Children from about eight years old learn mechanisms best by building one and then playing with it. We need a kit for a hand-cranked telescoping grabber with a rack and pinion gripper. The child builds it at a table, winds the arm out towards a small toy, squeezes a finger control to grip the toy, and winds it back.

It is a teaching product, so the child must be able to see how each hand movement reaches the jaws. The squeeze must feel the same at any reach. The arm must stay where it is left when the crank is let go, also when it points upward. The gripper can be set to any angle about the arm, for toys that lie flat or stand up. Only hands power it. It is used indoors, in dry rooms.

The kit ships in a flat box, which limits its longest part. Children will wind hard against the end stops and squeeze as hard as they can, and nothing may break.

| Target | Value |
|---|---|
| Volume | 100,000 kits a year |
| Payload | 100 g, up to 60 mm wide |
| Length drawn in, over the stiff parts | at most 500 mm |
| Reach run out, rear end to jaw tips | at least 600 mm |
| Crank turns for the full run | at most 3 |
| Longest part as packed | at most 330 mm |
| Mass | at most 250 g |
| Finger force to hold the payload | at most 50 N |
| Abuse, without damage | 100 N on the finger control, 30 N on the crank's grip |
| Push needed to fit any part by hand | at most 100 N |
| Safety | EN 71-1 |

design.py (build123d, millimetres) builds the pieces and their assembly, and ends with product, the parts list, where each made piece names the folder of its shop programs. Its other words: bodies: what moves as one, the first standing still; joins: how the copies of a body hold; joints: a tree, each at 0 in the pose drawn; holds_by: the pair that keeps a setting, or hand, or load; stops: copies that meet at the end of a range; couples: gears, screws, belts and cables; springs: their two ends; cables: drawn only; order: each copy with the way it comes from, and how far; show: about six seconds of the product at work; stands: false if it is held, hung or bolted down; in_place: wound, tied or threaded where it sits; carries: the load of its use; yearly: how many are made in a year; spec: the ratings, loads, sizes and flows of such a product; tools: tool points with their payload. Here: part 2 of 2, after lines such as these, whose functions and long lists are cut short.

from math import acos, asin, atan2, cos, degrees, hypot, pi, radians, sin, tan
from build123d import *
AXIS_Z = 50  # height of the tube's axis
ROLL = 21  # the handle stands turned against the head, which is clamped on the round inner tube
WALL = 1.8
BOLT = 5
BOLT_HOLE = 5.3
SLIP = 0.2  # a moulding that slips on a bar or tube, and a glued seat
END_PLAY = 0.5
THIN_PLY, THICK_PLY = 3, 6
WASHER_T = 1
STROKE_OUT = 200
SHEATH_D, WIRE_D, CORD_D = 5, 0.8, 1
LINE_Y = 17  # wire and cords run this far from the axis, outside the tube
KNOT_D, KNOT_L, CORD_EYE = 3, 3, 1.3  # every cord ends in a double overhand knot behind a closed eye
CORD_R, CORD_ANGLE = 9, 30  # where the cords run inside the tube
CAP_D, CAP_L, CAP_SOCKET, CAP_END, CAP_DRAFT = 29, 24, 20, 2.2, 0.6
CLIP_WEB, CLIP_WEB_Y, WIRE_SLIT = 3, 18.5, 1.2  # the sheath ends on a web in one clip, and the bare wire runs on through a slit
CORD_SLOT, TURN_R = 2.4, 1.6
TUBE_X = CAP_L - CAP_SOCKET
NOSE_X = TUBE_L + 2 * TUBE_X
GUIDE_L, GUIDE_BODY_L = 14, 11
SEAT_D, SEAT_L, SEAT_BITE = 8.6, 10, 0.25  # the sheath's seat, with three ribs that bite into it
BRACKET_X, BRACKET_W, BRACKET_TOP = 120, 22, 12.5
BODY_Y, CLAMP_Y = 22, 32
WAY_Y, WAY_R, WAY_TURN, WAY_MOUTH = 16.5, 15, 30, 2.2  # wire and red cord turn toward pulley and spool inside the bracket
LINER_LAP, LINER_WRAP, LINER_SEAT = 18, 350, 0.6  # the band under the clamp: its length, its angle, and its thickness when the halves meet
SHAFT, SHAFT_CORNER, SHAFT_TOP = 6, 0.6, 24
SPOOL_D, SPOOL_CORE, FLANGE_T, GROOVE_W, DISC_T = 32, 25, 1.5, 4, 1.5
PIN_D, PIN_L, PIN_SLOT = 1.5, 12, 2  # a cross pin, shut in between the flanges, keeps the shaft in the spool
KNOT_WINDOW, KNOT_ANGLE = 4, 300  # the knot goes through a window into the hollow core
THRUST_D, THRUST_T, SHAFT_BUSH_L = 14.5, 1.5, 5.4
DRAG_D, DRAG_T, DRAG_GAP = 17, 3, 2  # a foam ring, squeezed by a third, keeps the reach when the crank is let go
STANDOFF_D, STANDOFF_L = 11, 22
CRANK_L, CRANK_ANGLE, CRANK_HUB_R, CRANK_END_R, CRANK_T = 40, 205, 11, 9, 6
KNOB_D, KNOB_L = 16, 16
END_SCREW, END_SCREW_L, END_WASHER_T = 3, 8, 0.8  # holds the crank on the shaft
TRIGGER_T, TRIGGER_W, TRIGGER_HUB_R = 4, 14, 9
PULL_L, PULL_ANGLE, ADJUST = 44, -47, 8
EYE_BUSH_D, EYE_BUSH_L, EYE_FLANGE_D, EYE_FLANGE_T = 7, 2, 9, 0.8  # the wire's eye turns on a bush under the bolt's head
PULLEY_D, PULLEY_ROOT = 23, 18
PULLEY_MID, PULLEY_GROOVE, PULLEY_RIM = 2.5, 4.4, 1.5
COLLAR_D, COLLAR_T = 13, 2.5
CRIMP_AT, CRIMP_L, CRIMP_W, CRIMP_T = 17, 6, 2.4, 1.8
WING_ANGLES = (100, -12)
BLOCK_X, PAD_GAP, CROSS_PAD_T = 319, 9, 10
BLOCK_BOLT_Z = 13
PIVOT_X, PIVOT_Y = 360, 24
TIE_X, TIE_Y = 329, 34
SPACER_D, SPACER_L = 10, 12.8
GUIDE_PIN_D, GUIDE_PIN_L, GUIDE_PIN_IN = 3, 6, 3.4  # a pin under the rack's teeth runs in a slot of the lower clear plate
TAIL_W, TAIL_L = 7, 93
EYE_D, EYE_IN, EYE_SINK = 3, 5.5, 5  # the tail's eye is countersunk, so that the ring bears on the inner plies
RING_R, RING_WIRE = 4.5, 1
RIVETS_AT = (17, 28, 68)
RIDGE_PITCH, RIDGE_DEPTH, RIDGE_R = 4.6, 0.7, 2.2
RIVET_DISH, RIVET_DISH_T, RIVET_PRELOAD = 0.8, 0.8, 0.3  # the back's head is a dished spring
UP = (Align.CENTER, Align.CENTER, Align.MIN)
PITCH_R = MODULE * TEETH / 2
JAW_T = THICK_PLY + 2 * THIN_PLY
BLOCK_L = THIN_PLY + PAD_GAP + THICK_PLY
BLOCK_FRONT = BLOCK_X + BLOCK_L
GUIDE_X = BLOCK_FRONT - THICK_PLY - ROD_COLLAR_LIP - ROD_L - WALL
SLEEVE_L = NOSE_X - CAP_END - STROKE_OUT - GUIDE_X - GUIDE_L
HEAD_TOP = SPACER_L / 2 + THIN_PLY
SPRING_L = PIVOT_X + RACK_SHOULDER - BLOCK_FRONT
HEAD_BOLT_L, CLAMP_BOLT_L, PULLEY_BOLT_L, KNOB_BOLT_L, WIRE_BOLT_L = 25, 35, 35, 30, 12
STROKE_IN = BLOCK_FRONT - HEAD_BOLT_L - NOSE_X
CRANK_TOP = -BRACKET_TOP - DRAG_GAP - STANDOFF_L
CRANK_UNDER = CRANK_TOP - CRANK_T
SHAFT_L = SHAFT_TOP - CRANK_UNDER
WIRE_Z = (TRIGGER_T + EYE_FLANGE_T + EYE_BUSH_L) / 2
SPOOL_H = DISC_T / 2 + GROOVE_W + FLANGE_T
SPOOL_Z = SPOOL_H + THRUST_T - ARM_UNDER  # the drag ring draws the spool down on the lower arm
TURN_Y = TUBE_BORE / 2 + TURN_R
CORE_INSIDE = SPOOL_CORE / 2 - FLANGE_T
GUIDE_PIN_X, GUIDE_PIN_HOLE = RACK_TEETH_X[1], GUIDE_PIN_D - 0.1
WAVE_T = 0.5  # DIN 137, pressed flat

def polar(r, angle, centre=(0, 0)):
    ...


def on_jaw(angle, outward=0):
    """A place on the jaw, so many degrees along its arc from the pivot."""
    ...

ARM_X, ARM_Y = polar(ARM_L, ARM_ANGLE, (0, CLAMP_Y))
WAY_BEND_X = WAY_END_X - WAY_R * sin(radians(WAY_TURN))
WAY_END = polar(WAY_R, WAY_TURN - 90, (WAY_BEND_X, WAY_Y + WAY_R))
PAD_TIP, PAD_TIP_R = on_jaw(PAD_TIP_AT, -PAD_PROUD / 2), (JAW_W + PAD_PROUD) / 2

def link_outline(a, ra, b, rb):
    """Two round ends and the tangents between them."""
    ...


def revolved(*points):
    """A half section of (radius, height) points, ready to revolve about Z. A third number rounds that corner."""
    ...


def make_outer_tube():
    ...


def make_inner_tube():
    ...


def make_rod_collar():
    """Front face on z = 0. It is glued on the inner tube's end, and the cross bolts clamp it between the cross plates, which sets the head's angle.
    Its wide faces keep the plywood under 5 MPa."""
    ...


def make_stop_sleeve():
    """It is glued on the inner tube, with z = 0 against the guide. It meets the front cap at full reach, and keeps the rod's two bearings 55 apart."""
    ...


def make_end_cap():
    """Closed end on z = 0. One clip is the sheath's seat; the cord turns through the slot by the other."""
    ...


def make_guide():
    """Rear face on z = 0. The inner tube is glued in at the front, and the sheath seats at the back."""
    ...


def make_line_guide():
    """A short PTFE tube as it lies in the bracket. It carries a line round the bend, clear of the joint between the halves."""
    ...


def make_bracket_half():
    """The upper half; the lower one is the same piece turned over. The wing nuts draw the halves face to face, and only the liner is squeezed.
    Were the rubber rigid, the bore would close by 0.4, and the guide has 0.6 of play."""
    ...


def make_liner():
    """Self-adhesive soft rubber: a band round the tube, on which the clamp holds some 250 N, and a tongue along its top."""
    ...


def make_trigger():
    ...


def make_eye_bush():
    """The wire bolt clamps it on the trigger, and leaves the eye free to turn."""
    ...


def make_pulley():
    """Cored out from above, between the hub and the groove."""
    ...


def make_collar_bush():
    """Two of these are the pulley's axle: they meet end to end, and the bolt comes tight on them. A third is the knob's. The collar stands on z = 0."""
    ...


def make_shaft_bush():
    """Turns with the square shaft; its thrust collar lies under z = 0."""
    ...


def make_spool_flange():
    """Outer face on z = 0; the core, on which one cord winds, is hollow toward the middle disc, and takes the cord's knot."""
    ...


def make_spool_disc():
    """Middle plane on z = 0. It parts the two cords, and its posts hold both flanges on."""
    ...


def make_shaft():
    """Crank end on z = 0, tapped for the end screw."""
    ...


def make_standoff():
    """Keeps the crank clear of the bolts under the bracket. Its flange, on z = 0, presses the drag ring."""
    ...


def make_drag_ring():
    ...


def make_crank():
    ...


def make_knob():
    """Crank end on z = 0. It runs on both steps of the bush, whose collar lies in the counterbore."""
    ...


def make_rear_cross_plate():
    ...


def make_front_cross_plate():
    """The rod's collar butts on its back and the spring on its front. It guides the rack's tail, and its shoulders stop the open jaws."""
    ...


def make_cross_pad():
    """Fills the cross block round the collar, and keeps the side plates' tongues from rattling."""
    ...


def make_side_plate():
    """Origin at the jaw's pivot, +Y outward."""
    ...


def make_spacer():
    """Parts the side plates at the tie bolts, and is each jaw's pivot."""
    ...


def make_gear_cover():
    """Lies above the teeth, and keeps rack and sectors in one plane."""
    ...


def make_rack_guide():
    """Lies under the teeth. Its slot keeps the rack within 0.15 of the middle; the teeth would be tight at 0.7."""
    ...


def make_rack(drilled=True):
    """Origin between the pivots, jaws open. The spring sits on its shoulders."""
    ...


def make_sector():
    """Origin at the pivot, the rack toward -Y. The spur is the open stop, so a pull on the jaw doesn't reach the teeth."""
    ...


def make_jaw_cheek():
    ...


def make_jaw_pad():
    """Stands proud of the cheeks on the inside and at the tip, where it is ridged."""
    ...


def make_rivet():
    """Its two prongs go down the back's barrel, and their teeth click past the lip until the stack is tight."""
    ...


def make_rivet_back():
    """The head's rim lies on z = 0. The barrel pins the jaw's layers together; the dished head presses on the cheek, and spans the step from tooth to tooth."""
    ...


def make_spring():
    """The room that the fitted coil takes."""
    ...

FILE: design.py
# ---------------------------------------------------------------- bought parts


def make_bolt(length, d=BOLT, head=8.5, key=4):
    """ISO 4762 socket cap screw."""
    with BuildPart() as bolt:
        revolve(revolved((0, -length), (0.38 * d, -length), (d / 2, 0.12 * d - length), (d / 2, 0), (head / 2, 0), (head / 2, 0.9 * d), (head / 2 - 0.08 * d, d), (0, d)), Axis.Z)
        with BuildSketch(Plane.XY.offset(d)):
            RegularPolygon(key / 2, 6, major_radius=False)
        extrude(amount=-0.55 * d, mode=Mode.SUBTRACT)
    return bolt.part


def make_nut(height=4.7):
    """ISO 4032 M5."""
    with BuildPart() as nut:
        with BuildSketch():
            RegularPolygon(4, 6, major_radius=False)
        extrude(amount=height)
        revolve(revolved((BOLT / 2, 0), (3.9, 0), (4.7, 0.5), (4.7, height - 0.5), (3.9, height), (BOLT / 2, height)), Axis.Z, mode=Mode.INTERSECT)
    return nut.part


def make_lock_nut():
    """ISO 7040 M5."""
    with BuildPart() as nut:
        add(make_nut())
        revolve(revolved((BOLT / 2, 4.7), (3.75, 4.7), (3.75, 5.7), (3.2, 6.2), (BOLT / 2, 6.2)), Axis.Z)
    return nut.part


def make_cap_nut():
    """DIN 1587 M5."""
    with BuildPart() as nut:
        add(make_nut(4))
        with BuildSketch(Plane.XZ):
            with BuildLine():
                Polyline((0, 10), (0, 6), (BOLT / 2, 6), (BOLT / 2, 4), (3.8, 4), (3.8, 6.2))
                RadiusArc((3.8, 6.2), (0, 10), -3.8)
            make_face()
        revolve(axis=Axis.Z)
    return nut.part


def make_wing_nut():
    """DIN 315 M5."""
    with BuildPart() as nut:
        Cone(5, 4, 6.5, align=UP)
        with BuildSketch(Plane.XZ):
            for side in (-1, 1):
                add(link_outline((side * 3.6, 4), 2, (side * 9.2, 9.7), 3.3))
        extrude(amount=1, both=True)
        Cylinder(BOLT / 2, 13, align=UP, mode=Mode.SUBTRACT)
    return nut.part


def make_washer(bore=BOLT_HOLE, outside=10, thickness=WASHER_T):
    with BuildPart() as washer:
        Cylinder(outside / 2, thickness, align=UP)
        Cylinder(bore / 2, thickness, align=UP, mode=Mode.SUBTRACT)
    return washer.part


def make_pin(d, length):
    """ISO 2338 dowel pin."""
    r, chamfer_l = d / 2, d / 10
    with BuildPart() as pin:
        revolve(revolved((0, 0), (r - chamfer_l, 0), (r, chamfer_l), (r, length - chamfer_l), (r - chamfer_l, length), (0, length)), Axis.Z)
    return pin.part


def make_ring():
    """A split ring of two turns of spring wire, which couples the grip wire to the rack; 100 N stresses it to 730 MPa."""
    with BuildPart() as ring:
        with BuildSketch(Plane.XZ):
            with Locations((RING_R, 0)):
                SlotCenterToCenter(RING_WIRE, RING_WIRE, rotation=90)
        revolve(axis=Axis.Z)
    return ring.part


def make_wire_eye():
    """The grip wire's rear end: a loop round the eye bush, closed by a crimp sleeve toward +X."""
    r, neck = (EYE_BUSH_D + SLIP + WIRE_D) / 2, (CRIMP_AT - 2, WIRE_D / 2 + 0.1)
    touch = polar(r, degrees(atan2(neck[1], neck[0]) + acos(r / hypot(*neck))))
    with BuildPart() as eye:
        with BuildLine() as loop:
            Line(neck, touch)
            ThreePointArc(touch, (-r, 0), (touch[0], -touch[1]))
            Line((touch[0], -touch[1]), (neck[0], -neck[1]))
        with BuildSketch(Plane(loop.line @ 0, z_dir=loop.line % 0)):
            Circle(WIRE_D / 2)
        sweep()
        with BuildSketch(Plane.YZ.offset(CRIMP_AT)):
            RectangleRounded(CRIMP_W, CRIMP_T, 0.4)
        extrude(amount=CRIMP_L / 2, both=True)
    return eye.part


# ---------------------------------------------------------------- where things stand

LEVEL = Pos(0, 0, AXIS_Z)
HANDLE = LEVEL * Rot(ROLL, 0, 0)
FORWARD, BACKWARD, OVER = Rot(0, 90, 0), Rot(0, -90, 0), Rot(180, 0, 0)
ACROSS = Location(Plane.YZ)
SPOOL_XY, PULLEY_XY, TRIGGER_XY = (BRACKET_X + ARM_X, ARM_Y), (BRACKET_X + ARM_X, -ARM_Y), (BRACKET_X, -CLAMP_Y)
SCREW_XY = polar(PULL_L, PULL_ANGLE, TRIGGER_XY)
KNOB_XY = polar(CRANK_L, CRANK_ANGLE, SPOOL_XY)
SPOOL = HANDLE * Pos(*SPOOL_XY) * Rot(0, 0, CRANK_ANGLE)
REEL = SPOOL * Pos(0, 0, SPOOL_Z)
KNOB = HANDLE * Pos(*KNOB_XY, CRANK_UNDER) * OVER
PULLEY = HANDLE * Pos(*PULLEY_XY)
SCREW = HANDLE * Pos(*SCREW_XY)
CLAMPS = [HANDLE * Pos(BRACKET_X, side * CLAMP_Y) for side in (-1, 1)]
SIDES = [LEVEL * Pos(PIVOT_X, -PIVOT_Y) * OVER, LEVEL * Pos(PIVOT_X, PIVOT_Y)]  # near, far
POSTS = [LEVEL * Pos(PIVOT_X, -PIVOT_Y), LEVEL * Pos(PIVOT_X, PIVOT_Y), LEVEL * Pos(TIE_X, TIE_Y), LEVEL * Pos(TIE_X, -TIE_Y) * OVER]
RIVETS = [LEVEL * Pos(PIVOT_X + x, side * (PIVOT_Y + y)) for side in (-1, 1) for x, y in map(on_jaw, RIVETS_AT)]
RING_X = PIVOT_X - TAIL_L + EYE_IN - RING_R - 0.2
CROSS_BOLTS = [LEVEL * Pos(BLOCK_X, 0, side * BLOCK_BOLT_Z) * ACROSS for side in (1, -1)]


def tangent_angle(point, centre, r, side):
    """Where on a wheel a line from the point touches it, as an angle."""
    dx, dy = point[0] - centre[0], point[1] - centre[1]
    return degrees(atan2(dy, dx) + side * acos(r / hypot(dx, dy)))


# Ratios and ranges
WIRE_R, WIND_R = (PULLEY_ROOT + WIRE_D) / 2 + 0.1, (SPOOL_CORE + CORD_D) / 2 + 0.1
EYE_ANGLE = tangent_angle(SCREW_XY, PULLEY_XY, (PULLEY_ROOT + CRIMP_W) / 2 + 0.1, 1) + 90
WIRE_ARM = PULL_L * sin(radians(EYE_ANGLE - PULL_ANGLE))
JAW_SWING = degrees(atan2(PAD_TIP[1], PAD_TIP[0]) + asin((PIVOT_Y - PAD_TIP_R + RIDGE_DEPTH / 2) / hypot(*PAD_TIP)))
RACK_TRAVEL = PITCH_R * radians(JAW_SWING)
DRAW = radians(WIRE_ARM)  # mm of wire for a degree of the trigger
TRIGGER_SWING = RACK_TRAVEL / DRAW
FEED = radians(WIND_R)  # mm of reach for a degree of the crank

if __name__ == "__main__":
    cap, half, collar_bush, shaft_bush, flange = make_end_cap(), make_bracket_half(), make_collar_bush(), make_shaft_bush(), make_spool_flange()
    side_plate, spacer, sector, cheek, pad = make_side_plate(), make_spacer(), make_sector(), make_jaw_cheek(), make_jaw_pad()
    rivet, rivet_back, line_guide, wave_washer = make_rivet(), make_rivet_back(), make_line_guide(), make_washer(thickness=WAVE_T)
    head_bolt, clamp_bolt, nut, cap_nut, wing_nut, washer = make_bolt(HEAD_BOLT_L), make_bolt(CLAMP_BOLT_L), make_nut(), make_cap_nut(), make_wing_nut(), make_washer()
    assembly = Compound(children=[
        HANDLE * Pos(TUBE_X, 0, 0) * FORWARD * make_outer_tube(),  # Outer tube-1
        HANDLE * FORWARD * cap,  # End cap-1
        HANDLE * Pos(NOSE_X, 0, 0) * BACKWARD * cap,  # End cap-2
        HANDLE * Pos(BRACKET_X, 0, 0) * half,  # Bracket half-1
        HANDLE * Pos(BRACKET_X, 0, 0) * OVER * half,  # Bracket half-2
        HANDLE * Pos(BRACKET_X - LINER_LAP / 2, 0, 0) * make_liner(),  # Clamp liner-1
        HANDLE * Pos(BRACKET_X, 0, 0) * OVER * line_guide,  # Line guide-1
        HANDLE * Pos(BRACKET_X, 0, 0) * line_guide,  # Line guide-2
        *[place * Pos(0, 0, -BRACKET_TOP) * OVER * clamp_bolt for place in CLAMPS],  # Clamp bolt
        *[place * Pos(0, 0, BRACKET_TOP) * Rot(0, 0, angle) * wing_nut for place, angle in zip(CLAMPS, WING_ANGLES)],  # Wing nut
        CLAMPS[0] * Pos(0, 0, -TRIGGER_T / 2) * make_trigger(),  # Trigger-1
        SCREW * Pos(0, 0, TRIGGER_T / 2) * make_eye_bush(),  # Eye bush-1
        SCREW * Pos(0, 0, WIRE_Z) * Rot(0, 0, EYE_ANGLE) * make_wire_eye(),  # Wire eye-1
        SCREW * Pos(0, 0, TRIGGER_T / 2 + EYE_BUSH_L) * make_bolt(WIRE_BOLT_L),  # Wire bolt-1
        SCREW * Pos(0, 0, -TRIGGER_T / 2) * OVER * nut,  # Nut-1
        PULLEY * make_pulley(),  # Pulley-1
        PULLEY * Pos(0, 0, BRACKET_TOP) * collar_bush,  # Collar bush-1
        PULLEY * OVER * Pos(0, 0, BRACKET_TOP) * collar_bush,  # Collar bush-2
        PULLEY * OVER * Pos(0, 0, BRACKET_TOP + COLLAR_T) * make_bolt(PULLEY_BOLT_L),  # Pulley bolt-1
        PULLEY * Pos(0, 0, BRACKET_TOP + COLLAR_T) * cap_nut,  # Cap nut-1
        SPOOL * Pos(0, 0, SHAFT_TOP - SHAFT_L) * make_shaft(),  # Shaft-1
        REEL * Pos(-PIN_L / 2, 0, 0) * FORWARD * make_pin(PIN_D, PIN_L),  # Cross pin-1
        REEL * OVER * Pos(0, 0, -SPOOL_H) * Rot(0, 0, 180) * flange,  # Red spool flange-1
        REEL * make_spool_disc(),  # Spool disc-1
        REEL * Pos(0, 0, -SPOOL_H) * flange,  # Blue spool flange-1
        REEL * Pos(0, 0, SPOOL_H + THRUST_T) * shaft_bush,  # Shaft bush-1
        REEL * OVER * Pos(0, 0, SPOOL_H + THRUST_T) * shaft_bush,  # Shaft bush-2
        SPOOL * Pos(0, 0, -BRACKET_TOP - (DRAG_GAP + DRAG_T) / 2) * make_drag_ring(),  # Drag ring-1
        SPOOL * Pos(0, 0, CRANK_TOP + STANDOFF_L) * OVER * make_standoff(),  # Standoff-1
        SPOOL * Pos(0, 0, CRANK_UNDER) * make_crank(),  # Crank-1
        SPOOL * Pos(0, 0, CRANK_UNDER) * OVER * make_washer(3.2, 9, END_WASHER_T),  # End washer-1
        SPOOL * Pos(0, 0, CRANK_UNDER - END_WASHER_T) * OVER * make_bolt(END_SCREW_L, END_SCREW, 5.5, 2.5),  # End screw-1
        KNOB * Pos(0, 0, END_PLAY) * make_knob(),  # Knob-1
        KNOB * Pos(0, 0, BRACKET_TOP) * collar_bush,  # Collar bush-3
        KNOB * Pos(0, 0, BRACKET_TOP + COLLAR_T) * make_bolt(KNOB_BOLT_L),  # Knob bolt-1
        KNOB * Pos(0, 0, -CRANK_T - WASHER_T) * OVER * make_lock_nut(),  # Lock nut-1
        HANDLE * Pos(GUIDE_X, 0, 0) * FORWARD * make_guide(),  # Guide-1
        HANDLE * Pos(GUIDE_X + WALL, 0, 0) * FORWARD * make_inner_tube(),  # Inner tube-1
        HANDLE * Pos(GUIDE_X + GUIDE_L, 0, 0) * FORWARD * make_stop_sleeve(),  # Stop sleeve-1
        HANDLE * Pos(BLOCK_FRONT - THICK_PLY, 0, 0) * BACKWARD * make_rod_collar(),  # Rod collar-1
        LEVEL * Pos(BLOCK_X, 0, 0) * ACROSS * make_rear_cross_plate(),  # Rear cross plate-1
        LEVEL * Pos(BLOCK_X + THIN_PLY + (PAD_GAP - CROSS_PAD_T) / 2, 0, 0) * ACROSS * make_cross_pad(),  # Cross pad-1
        LEVEL * Pos(BLOCK_FRONT - THICK_PLY, 0, 0) * ACROSS * make_front_cross_plate(),  # Front cross plate-1
        *[place * Pos(0, 0, z) * side_plate for place in SIDES for z in (-HEAD_TOP, SPACER_L / 2)],  # Side plate
        *[place * Pos(0, 0, -SPACER_L / 2) * spacer for place in POSTS],  # Spacer
        LEVEL * Pos(PIVOT_X, 0, -SPACER_L / 2) * make_rack_guide(),  # Rack guide-1
        LEVEL * Pos(PIVOT_X, 0, SPACER_L / 2 - THIN_PLY) * make_gear_cover(),  # Gear cover-1
        *[place * OVER * Pos(0, 0, HEAD_TOP + WASHER_T) * head_bolt for place in POSTS[:3]],  # Head bolt
        POSTS[3] * OVER * Pos(0, 0, HEAD_TOP) * head_bolt,  # Head bolt-4
        *[place * OVER * Pos(0, 0, HEAD_TOP) * washer for place in POSTS[:3]],  # Washer
        POSTS[3] * Pos(0, 0, HEAD_TOP) * washer,  # Washer-4
        KNOB * Pos(0, 0, -CRANK_T) * OVER * washer,  # Washer-5
        *[place * Pos(0, 0, HEAD_TOP) * cap_nut for place in POSTS[:3]],  # Cap nut
        POSTS[3] * Pos(0, 0, HEAD_TOP + WASHER_T) * cap_nut,  # Cap nut-5
        *[place * Pos(0, 0, BLOCK_L) * head_bolt for place in CROSS_BOLTS],  # Head bolt
        *[place * OVER * washer for place in CROSS_BOLTS],  # Washer
        *[place * OVER * Pos(0, 0, WASHER_T) * wave_washer for place in CROSS_BOLTS],  # Wave washer
        *[place * OVER * Pos(0, 0, WASHER_T + WAVE_T) * nut for place in CROSS_BOLTS],  # Nut
        LEVEL * Pos(PIVOT_X, 0, -THICK_PLY / 2) * make_rack(),  # Rack-1
        LEVEL * Pos(PIVOT_X + GUIDE_PIN_X, 0, GUIDE_PIN_IN - THICK_PLY / 2) * OVER * make_pin(GUIDE_PIN_D, GUIDE_PIN_L),  # Guide pin-1
        LEVEL * Pos(RING_X, 0, 0) * Rot(90, 0, 0) * make_ring(),  # Ring-1
        LEVEL * Pos(BLOCK_FRONT, 0, 0) * FORWARD * make_spring(),  # Spring-1
        *[place * Pos(0, 0, -THICK_PLY / 2) * sector for place in SIDES],  # Sector
        *[place * Pos(0, 0, -THICK_PLY / 2) * pad for place in SIDES],  # Jaw pad
        *[place * Pos(0, 0, z) * cheek for place in SIDES for z in (-JAW_T / 2, THICK_PLY / 2)],  # Jaw cheek
        *[place * Pos(0, 0, JAW_T / 2) * OVER * rivet for place in RIVETS],  # Rivet
        *[place * Pos(0, 0, RIVET_PRELOAD - JAW_T / 2) * rivet_back for place in RIVETS],  # Rivet back
    ])


# ---------------------------------------------------------------- the product


def at(x, y, z=0, frame=HANDLE):
    return list((frame * Pos(x, y, z)).position)


def way(x, y, z=0):
    return list(Vector(x, y, z).normalized().rotate(Axis.X, ROLL))


def node(body, xy, z, heading):
    """A point of a line in the handle's plane, with its heading in degrees."""
    return [body, at(*xy, z), way(*polar(1, heading))]


def wrap(body, centre, r, start, end, z0, z1):
    """Points of a line that lies round a wheel."""
    count = int(abs(end - start) / 60) + 1
    angles = [start + (end - start) * k / count for k in range(count + 1)]
    return [node(body, polar(r, a, centre), z0 + (z1 - z0) * k / count, a + (90 if end > start else -90)) for k, a in enumerate(angles)]


def through_bracket(side):
    """Points of a line in its guide, from the rear forward; side is 1 for the red cord and -1 for the wire."""
    points = [((-BRACKET_W / 2, WAY_Y), 0), ((WAY_BEND_X, WAY_Y), 0), (WAY_END, WAY_TURN)]
    return [node("frame", (BRACKET_X + x, side * y), 0, side * heading) for (x, y), heading in points]


def backward(nodes):
    return [[body, point, [-v for v in heading]] for body, point, heading in reversed(nodes)]


def knot(body, xy, z, heading):
    return [node(body, xy, z, heading), node(body, polar(KNOT_L, heading, xy), z, heading)]


def copies(name, *numbers):
    return [f"{name}-{n}" for n in numbers]


def made(folder, material, finish, **more):
    return {"folder": folder, "material": material, "finish": finish, **more}


def nylon(name):
    return {"bought": name, "material": "PA6", "finish": "white plastic"}


def put(names, side=None, travel=40):
    step = {"put": [names] if isinstance(names, str) else names}
    return {**step, "from": side, "travel": travel} if side else step


def jaw_steps(n):
    """Cheek, sector, pad and cheek are stacked on the backs' barrels, and the rivets snapped in."""
    top, bottom = (1, 2) if n == 1 else (4, 3)
    three = range(3 * n - 2, 3 * n + 1)
    return [put(f"Jaw cheek-{bottom}"), put(copies("Rivet back", *three), Z_DOWN), put(f"Sector-{n}", Z_UP), put(f"Jaw pad-{n}", Z_UP),
            put(f"Jaw cheek-{top}", Z_UP), put(copies("Rivet", *three), Z_UP)]


AHEAD, BEHIND, Z_UP, Z_DOWN = [1, 0, 0], [-1, 0, 0], [0, 0, 1], [0, 0, -1]
ABOVE, BELOW = way(0, 0, 1), way(0, 0, -1)
YELLOW, RED, NAVY, SKY = "#f2b20a plastic", "#d8232a plastic", "#1d3c86 paint", "#1e9ff0 plastic"
EXIT_X, EXIT_Y = BRACKET_X + WAY_END[0], WAY_END[1]
CORD_Y, CORD_Z = polar(CORD_R, CORD_ANGLE)
TURN_X, BIGHT_R = WALL + TURN_R + 0.1, TURN_R + 0.2 + CORD_D / 2  # the cords' turn in the caps
GROOVE_IN, GROOVE_OUT = (DISC_T + CORD_D) / 2, SPOOL_H - FLANGE_T - CORD_D / 2
RED_EYE, BLUE_EYE = (CRANK_ANGLE - 180 - KNOT_ANGLE) % 360, (CRANK_ANGLE + KNOT_ANGLE) % 360  # where the cords enter the spool's cores

# The sheath runs from the rear cap's clip round a loop to the guide. The loop gives the slack for the whole stroke: it shrinks from 400 long to 200,
# and to a bend radius of 22, as the rod runs out; here it keeps its size
LOOP = [(0, -LINE_Y, 0), (-40, -26, -2), (-113, -39, -13), (-160, -25, -26), (-182, 0, -33), (-155, 19, -24), (-105, 24, -11), (-45, 17, -2), (0, 4, 0)]  # its sag
SHEATH = [node("frame", (CAP_L - CLIP_WEB, -LINE_Y), 0, 180), node("frame", LOOP[0][:2], 0, 180),
          *[["frame", at(*point), way(*(Vector(after) - Vector(point)).normalized() + (Vector(point) - Vector(before)).normalized())]
            for before, point, after in zip(LOOP, LOOP[1:], LOOP[2:])],
          node("frame", LOOP[-1][:2], 0, -18), node("rod", (GUIDE_X, 0), 0, 0), node("rod", (GUIDE_X + SEAT_L, 0), 0, 0)]
WIRE_ON = tangent_angle((EXIT_X, -EXIT_Y), PULLEY_XY, WIRE_R, -1)
WIRE = [node("trigger", polar(CRIMP_AT + CRIMP_L / 2, EYE_ANGLE, SCREW_XY), WIRE_Z, EYE_ANGLE), node("pulley", polar(WIRE_R, 15, PULLEY_XY), WIRE_Z, 105),
        node("frame", polar(WIRE_R, WIRE_ON, PULLEY_XY), PULLEY_MID, WIRE_ON + 90), *backward(through_bracket(-1)), *SHEATH,
        ["rack", at(RING_X - RING_R, 0, 0, LEVEL), AHEAD]]
# The red cord has 3.4 turns on the spool and the blue one 1.3; each keeps a turn at its end of the stroke, and one layer holds them all.
RED_ON = tangent_angle((EXIT_X, EXIT_Y), SPOOL_XY, WIND_R, 1)
RED_CORD = [node("rod", (GUIDE_X + GUIDE_BODY_L, CORD_Y), CORD_Z, 180), node("rod", (GUIDE_X, CORD_Y), CORD_Z, 180),
            *wrap("frame", (TURN_X, TURN_Y), BIGHT_R, -90, -270, 0, 0), node("frame", (CAP_L, LINE_Y), 0, 0), *through_bracket(1),
            *wrap("frame", SPOOL_XY, WIND_R, RED_ON, RED_EYE + 3 * 360 - 8, SPOOL_Z + GROOVE_IN, SPOOL_Z + GROOVE_OUT),
            node("spool", polar(CORE_INSIDE, RED_EYE, SPOOL_XY), SPOOL_Z + GROOVE_OUT, RED_EYE + 180)]
BLUE_ON = tangent_angle((NOSE_X - CAP_L, LINE_Y), SPOOL_XY, WIND_R, -1)
BLUE_CORD = [node("rod", (GUIDE_X, CORD_Y), -CORD_Z, 0), node("rod", (GUIDE_X + GUIDE_L + SLEEVE_L, CORD_Y), -CORD_Z, 0),
             *wrap("frame", (NOSE_X - TURN_X, TURN_Y), BIGHT_R, -90, 90, 0, 0), node("frame", (NOSE_X - CAP_L, LINE_Y), 0, 172),
             *wrap("frame", SPOOL_XY, WIND_R, BLUE_ON, BLUE_EYE - 2 * 360 + 8, SPOOL_Z - GROOVE_OUT + 1.5 * CORD_D, SPOOL_Z - GROOVE_OUT),
             node("spool", polar(CORE_INSIDE, BLUE_EYE, SPOOL_XY), SPOOL_Z - GROOVE_OUT, BLUE_EYE + 180)]
RED_KNOTS = [knot("rod", (GUIDE_X + GUIDE_BODY_L, CORD_Y), CORD_Z, 0), knot("spool", polar(CORE_INSIDE - SLIP, RED_EYE, SPOOL_XY), SPOOL_Z + GROOVE_OUT, RED_EYE + 180)]
BLUE_KNOTS = [knot("rod", (GUIDE_X, CORD_Y), -CORD_Z, 180), knot("spool", polar(CORE_INSIDE - SLIP, BLUE_EYE, SPOOL_XY), SPOOL_Z - GROOVE_OUT, BLUE_EYE + 180)]

product = {
    "name": "Rack and pinion grabber kit",
    "yearly": 100000,
    # The plywood pieces are cut in nests from sheet that is bought coloured; their edges stay bare
    "pieces": {
        "Outer tube": made("outer_tube", "PC", "clear"),
        "Inner tube": made("inner_tube", "PC", "clear"),
        "Rod collar": made("rod_collar", "PC", "clear"),
        "Stop sleeve": made("stop_sleeve", "PC", "clear"),
        "End cap": made("end_cap", "ABS", YELLOW),
        "Guide": made("guide", "ABS", YELLOW),
        "Bracket half": made("bracket_half", "ABS", YELLOW),
        "Clamp liner": made("liner", "rubber", "#1d3c86 rubber"),
        "Trigger": made("trigger", "plywood", "#d8232a paint"),
        "Eye bush": made("eye_bush", "acetal (POM)", "white plastic"),
        "Pulley": made("pulley", "ABS", RED),
        "Collar bush": made("collar_bush", "acetal (POM)", "#1d3c86 plastic"),
        "Shaft bush": made("shaft_bush", "acetal (POM)", "white plastic"),
        "Red spool flange": made("spool_flange", "ABS", "#c81e3c plastic"),
        "Blue spool flange": made("spool_flange", "ABS", "#1440c0 plastic"),
        "Spool disc": made("spool_disc", "ABS", "white plastic"),
        "Shaft": made("shaft", "aluminium 6061-T6", "aluminium"),
        "Drag ring": made("drag_ring", "foam", "#1466f0 foam"),
        "Standoff": made("standoff", "ABS", "white plastic"),
        "Crank": made("crank", "plywood", NAVY),
        "Knob": made("knob", "ABS", "white plastic"),
        "Rear cross plate": made("rear_cross_plate", "plywood", "#2a2430 paint"),
        "Front cross plate": made("front_cross_plate", "plywood", "#2a2430 paint"),
        "Cross pad": made("cross_pad", "foam", "#1466f0 foam"),
        "Side plate": made("side_plate", "plywood", NAVY),
        "Spacer": made("spacer", "acetal (POM)", RED),
        "Gear cover": made("gear_cover", "acrylic", "clear"),
        "Rack guide": made("rack_guide", "acrylic", "clear"),
        "Rack": made("rack", "plywood", "#d8232a paint"),
        "Spring": made("spring", "stainless steel 304", "stainless steel"),
        "Sector": made("sector", "plywood", "#f2b20a paint"),
        "Jaw cheek": made("jaw_cheek", "plywood", "maple"),
        "Jaw pad": made("jaw_pad", "foam", "#e8281e foam"),
        "Rivet": made("rivet", "PA6", SKY),
        "Rivet back": made("rivet_back", "PA6", SKY, flexible=True),
        "Clamp bolt": nylon(f"ISO4762 M5x{CLAMP_BOLT_L}"),
        "Pulley bolt": nylon(f"ISO4762 M5x{PULLEY_BOLT_L}"),
        "Knob bolt": nylon(f"ISO4762 M5x{KNOB_BOLT_L}"),
        "Head bolt": nylon(f"ISO4762 M5x{HEAD_BOLT_L}"),
        "Wire bolt": nylon(f"ISO4762 M5x{WIRE_BOLT_L}"),
        "Wing nut": nylon("DIN315 M5"),
        "Cap nut": nylon("DIN1587 M5"),
        "Nut": nylon("ISO4032 M5"),
        "Lock nut": nylon("ISO7040 M5"),
        "Washer": nylon("NYLON M5"),
        "Wave washer": {"bought": "DIN137 M5"},
        "Guide pin": {"bought": f"ISO2338 {GUIDE_PIN_D}x{GUIDE_PIN_L}"},
        "Cross pin": {"bought": f"ISO2338 {PIN_D}x{PIN_L}"},
        "End screw": {"bought": f"ISO4762 M3x{END_SCREW_L}"},
        "End washer": {"bought": "wide washer 3.2 x 9 x 0.8 (ISO 7093)", "material": "stainless steel 304", "finish": "stainless steel", "grams": 0.3},
        "Ring": {"bought": "split ring 10, two turns of 1 mm spring wire, 250 N", "material": "stainless spring steel 301", "finish": "stainless steel", "grams": 0.35},
        "Line guide": {"bought": "PTFE tube 3 x 1.5, 19 long", "material": "PTFE", "finish": "white plastic", "grams": 0.2},
        # The grip wire is bought made up in its sheath and line guide, with this eye at the trigger and a small one that threads through the rod to the ring.
        "Wire eye": {"bought": "crimped eye of the 0.8 mm stainless wire rope", "material": "stainless steel 304", "finish": "stainless steel", "grams": 0.3},
    },
    "bodies": {
        "frame": ["Outer tube-1"],
        "rod": ["Guide-1", "Inner tube-1", "Stop sleeve-1", "Rod collar-1"],
        "head": ["Rear cross plate-1", "Front cross plate-1", "Cross pad-1", "Spring-1", *copies("Side plate", 1, 2, 3, 4), *copies("Spacer", 1, 2, 3, 4), "Rack guide-1", "Gear cover-1",
                 *copies("Head bolt", 1, 2, 3, 4, 5, 6), *copies("Washer", 1, 2, 3, 4, 6, 7), *copies("Wave washer", 1, 2), *copies("Cap nut", 2, 3, 4, 5), *copies("Nut", 2, 3)],
        "rack": ["Rack-1", "Guide pin-1", "Ring-1"],
        "near jaw": ["Sector-1", "Jaw pad-1", *copies("Jaw cheek", 1, 2), *copies("Rivet", 1, 2, 3), *copies("Rivet back", 1, 2, 3)],
        "far jaw": ["Sector-2", "Jaw pad-2", *copies("Jaw cheek", 3, 4), *copies("Rivet", 4, 5, 6), *copies("Rivet back", 4, 5, 6)],
        "trigger": ["Trigger-1", "Eye bush-1", "Wire eye-1", "Wire bolt-1", "Nut-1"],
        "pulley": ["Pulley-1"],
        "spool": ["Shaft-1", "Cross pin-1", "Red spool flange-1", "Spool disc-1", "Blue spool flange-1", *copies("Shaft bush", 1, 2), "Drag ring-1", "Standoff-1",
                  "Crank-1", "End washer-1", "End screw-1", "Collar bush-3", "Knob bolt-1", "Washer-5", "Lock nut-1"],
        "knob": ["Knob-1"],
    },
    # The bracket is the grip wire's adjuster. The sheath ends in the rear cap, so each millimetre that the bracket is slid along its liner takes up or lets out
    # a millimetre of wire, up to 6 either way. It is drawn forward until the wire is just taut, with the jaws on their open stop, and the wing nuts are tightened
    "joins": [
        ["End cap-1", "Outer tube-1", "snap"], ["End cap-2", "Outer tube-1", "snap"],
        ["Clamp liner-1", "Outer tube-1", "glue"],  # by its self-adhesive back
        ["Bracket half-1", "Clamp liner-1", "clamp"], ["Bracket half-2", "Clamp liner-1", "clamp"],
        ["Guide-1", "Inner tube-1", "glue"], ["Stop sleeve-1", "Inner tube-1", "glue"], ["Rod collar-1", "Inner tube-1", "glue"],  # solvent, wicked in when each is home
        ["Red spool flange-1", "Spool disc-1", "snap"], ["Blue spool flange-1", "Spool disc-1", "snap"],
        ["End screw-1", "Shaft-1", "glue"],  # a removable thread locker
        ["Ring-1", "Rack-1", "linked"], ["Guide pin-1", "Rack-1", "press"],
        *[[f"Rivet-{n}", f"Rivet back-{n}", "snap"] for n in range(1, 7)],
        *[[f"Rivet back-{n}", f"Jaw cheek-{2 if n < 4 else 3}", "press"] for n in range(1, 7)],  # its ribs bite into the sector and the upper cheek too
    ],
    "joints": [
        {"name": "crank", "type": "hinge", "on": "frame", "moves": "spool", "at": at(*SPOOL_XY), "axis": BELOW, "range": [-STROKE_IN / FEED, STROKE_OUT / FEED],
         "holds_by": ["Drag ring-1", "Bracket half-2"]},
        {"name": "knob", "type": "hinge", "on": "spool", "moves": "knob", "at": at(*KNOB_XY, CRANK_TOP - KNOB_L), "axis": BELOW},
        {"name": "extension", "type": "slide", "on": "frame", "moves": "rod", "at": at(GUIDE_X, 0), "axis": AHEAD, "range": [-STROKE_IN, STROKE_OUT]},
        # Set with the two cross bolts eased, and then clamped by them; wave washers keep the clamp as nylon and plywood settle
        {"name": "head setting", "type": "hinge", "on": "rod", "moves": "head", "at": at(BLOCK_X + BLOCK_L / 2, 0), "axis": AHEAD, "holds_by": ["Rear cross plate-1", "Rod collar-1"]},
        # The rack's spring returns the trigger to its heel through the wire
        {"name": "trigger", "type": "hinge", "on": "frame", "moves": "trigger", "at": at(*TRIGGER_XY), "axis": BELOW, "range": [0, TRIGGER_SWING], "holds_by": "hand"},
        {"name": "pulley", "type": "hinge", "on": "frame", "moves": "pulley", "at": at(*PULLEY_XY), "axis": BELOW, "range": [0, TRIGGER_SWING * WIRE_ARM / WIRE_R]},
        {"name": "rack", "type": "slide", "on": "head", "moves": "rack", "at": at(PIVOT_X, 0), "axis": BEHIND, "range": [0, RACK_TRAVEL]},
        {"name": "near jaw", "type": "hinge", "on": "head", "moves": "near jaw", "at": at(PIVOT_X, -PIVOT_Y, 0, LEVEL), "axis": Z_UP, "range": [0, JAW_SWING]},
        {"name": "far jaw", "type": "hinge", "on": "head", "moves": "far jaw", "at": at(PIVOT_X, PIVOT_Y, 0, LEVEL), "axis": Z_DOWN, "range": [0, JAW_SWING]},
    ],

    "stops": [
        {"joint": "extension", "at": STROKE_OUT, "between": ["Stop sleeve-1", "End cap-2"]},
        {"joint": "extension", "at": -STROKE_IN, "between": ["Head bolt-5", "End cap-2"]},
        {"joint": "trigger", "at": 0, "between": ["Trigger-1", "Bracket half-1"]},
        {"joint": "trigger", "at": TRIGGER_SWING, "between": ["Jaw pad-1", "Jaw pad-2"]},
        {"joint": "rack", "at": 0, "between": ["Sector-1", "Front cross plate-1"]},
        {"joint": "far jaw", "at": 0, "between": ["Sector-2", "Front cross plate-1"]},
        {"joint": "rack", "at": RACK_TRAVEL, "between": ["Jaw pad-1", "Jaw pad-2"]},
    ],
    "couples": [
        {"follows": "extension", "drive": "crank", "ratio": FEED, "cable": True},
        # The rack moves as far as the wire. Holding 100 g takes 21 N at the rack and about 40 N on the trigger.
        # Wire, sheath and pads give 0.1 mm a newton, so the toe stops a hard squeeze at about 50 N of wire with empty jaws, and at 100 N on the widest object:
        # 6 MPa in the sheath, which springs back from that
        {"follows": "rack", "drive": "trigger", "ratio": DRAW, "cable": True},
        {"follows": "pulley", "drive": "trigger", "ratio": WIRE_ARM / WIRE_R, "cable": True},
        {"follows": "near jaw", "drive": "rack", "ratio": degrees(1 / PITCH_R), "between": ["Sector-1", "Rack-1"]},
        {"follows": "far jaw", "drive": "rack", "ratio": degrees(1 / PITCH_R), "between": ["Sector-2", "Rack-1"]},
    ],
    "springs": [{"copy": "Spring-1", "from": ["head", at(BLOCK_FRONT, 0)], "to": ["rack", at(BLOCK_FRONT + SPRING_L, 0)]}],
    # Nothing is electric. The blue cord draws the rod out and the red one draws it back.
    # The wire runs from the trigger round the pulley, through the bracket, bare along the tube, and through its sheath to the rack.
    # The last entries are the cords' knots
    "cables": [
        {"d": SHEATH_D, "finish": "clear", "through": SHEATH},
        {"d": WIRE_D, "finish": "stainless steel", "through": WIRE},
        {"d": CORD_D, "finish": "#d8235a plastic", "through": RED_CORD},
        {"d": CORD_D, "finish": "#1466e0 plastic", "through": BLUE_CORD},
        *[{"d": KNOT_D, "finish": "#d8235a plastic", "through": points} for points in RED_KNOTS],
        *[{"d": KNOT_D, "finish": "#1466e0 plastic", "through": points} for points in BLUE_KNOTS],
    ],
    # The rod is glued up beforehand, each piece against a shoulder. The lines have no steps of their own: the wire's small eye goes through rear cap, outer tube
    # and rod, and is hooked on the ring as the head goes on; the cords are knotted to the guide before the arm goes into the outer tube, and the red one
    # is drawn taut and knotted in the spool before the upper bracket half goes on
    "order": [
        {"group": "near jaw", "steps": jaw_steps(1)},
        {"group": "far jaw", "steps": jaw_steps(2)},
        {"group": "rod", "steps": [put("Inner tube-1"), put("Guide-1", BEHIND), put("Stop sleeve-1", AHEAD, 300), put("End cap-2", AHEAD, 70),
                                   put("Rear cross plate-1", AHEAD), put("Rod collar-1", AHEAD)]},
        {"group": "arm", "steps": [
            put("Rack-1"), put("Guide pin-1", Z_DOWN), put("Spring-1", BEHIND, 100), put("Front cross plate-1", BEHIND, 100), put("Rack guide-1", Z_DOWN),
            put("@near jaw", Z_UP), put("@far jaw", Z_UP), put("Gear cover-1", Z_UP),
            put(copies("Side plate", 2, 3), Z_DOWN), put(copies("Spacer", 1, 2, 3, 4), Z_UP), put(copies("Side plate", 1, 4), Z_UP),
            put(copies("Washer", 1, 2, 3, 4), Z_DOWN), put(copies("Head bolt", 1, 2, 3), Z_DOWN), put("Head bolt-4", Z_UP),
            put(copies("Cap nut", 2, 3, 4), Z_UP), put("Cap nut-5", Z_DOWN),
            put("Cross pad-1", BEHIND, 80), {"put": ["Ring-1"], "in_place": "opened"},
            put("@rod", BEHIND, 80), put(copies("Head bolt", 5, 6), AHEAD),
            put(copies("Washer", 6, 7), BEHIND, 10), put(copies("Wave washer", 1, 2), BEHIND, 10), put(copies("Nut", 2, 3), BEHIND, 10)]},
        {"group": "crank", "steps": [put("Collar bush-3"), put("Knob-1", ABOVE), put("Crank-1", ABOVE), put("Knob bolt-1", BELOW), put("Washer-5", ABOVE), put("Lock nut-1", ABOVE)]},
        {"group": "spool", "steps": [put("Shaft-1"), put("Cross pin-1", way(*polar(1, CRANK_ANGLE))), put("Spool disc-1", ABOVE), put("Red spool flange-1", ABOVE),
                                     put("Shaft bush-1", ABOVE), put("Blue spool flange-1", BELOW, 50), put("Shaft bush-2", BELOW, 50)]},
        {"group": "wire eye", "steps": [put("Eye bush-1"), put("Wire eye-1", ABOVE)]},
        put("Outer tube-1"), put("@arm", AHEAD, 280), put("End cap-1", BEHIND),
        {"put": ["Clamp liner-1"], "in_place": "wound"}, put("Bracket half-2", BELOW), put(copies("Line guide", 1, 2), ABOVE),
        put("@spool", ABOVE, 60), put("Collar bush-2", BELOW), put("Pulley-1", ABOVE), put("Trigger-1", ABOVE),
        put("Bracket half-1", ABOVE), put(copies("Clamp bolt", 1, 2), BELOW, 60), put(copies("Wing nut", 1, 2), ABOVE),
        put("Collar bush-1", ABOVE), put("Pulley bolt-1", BELOW, 60), put("Cap nut-1", ABOVE),
        put("@wire eye", way(*polar(1, EYE_ANGLE - 90))), put("Wire bolt-1", ABOVE), put("Nut-1", BELOW),
        put("Drag ring-1", BELOW), put("Standoff-1", BELOW), put("@crank", BELOW), put("End washer-1", BELOW), put("End screw-1", BELOW),
    ],
    "show": [
        {"move": {"crank": STROKE_OUT / FEED}, "seconds": 2.2},
        {"move": {"trigger": TRIGGER_SWING}, "seconds": 0.8},
        {"move": {"crank": 0}, "seconds": 2.2},
        {"move": {"trigger": 0}, "seconds": 0.8},
    ],
    "tools": [{"on": "Front cross plate-1", "at": at(PIVOT_X + PAD_TIP[0], 0), "payload_kg": 0.1}],  # midway between the pads
    "stands": False,  # it is held in the hand
    "carries": [{"on": copies("Jaw pad", 1, 2), "newtons": 1}],
    "spec": {
        "grams": 190,
        "work": [
            {"drive": "crank", "by": "hand", "out": "extension", "travel": STROKE_IN + STROKE_OUT, "newtons": 8},
            {"drive": "trigger", "by": "finger", "out": "far jaw", "travel": JAW_SWING, "newtons": 165},
        ],
        # A hand's full force: 100 N on the trigger, and 30 N on the knob
        "loads": [{"joint": "trigger", "newtons": 100}, {"joint": "crank", "newton_metres": 1.2}],
    },
}
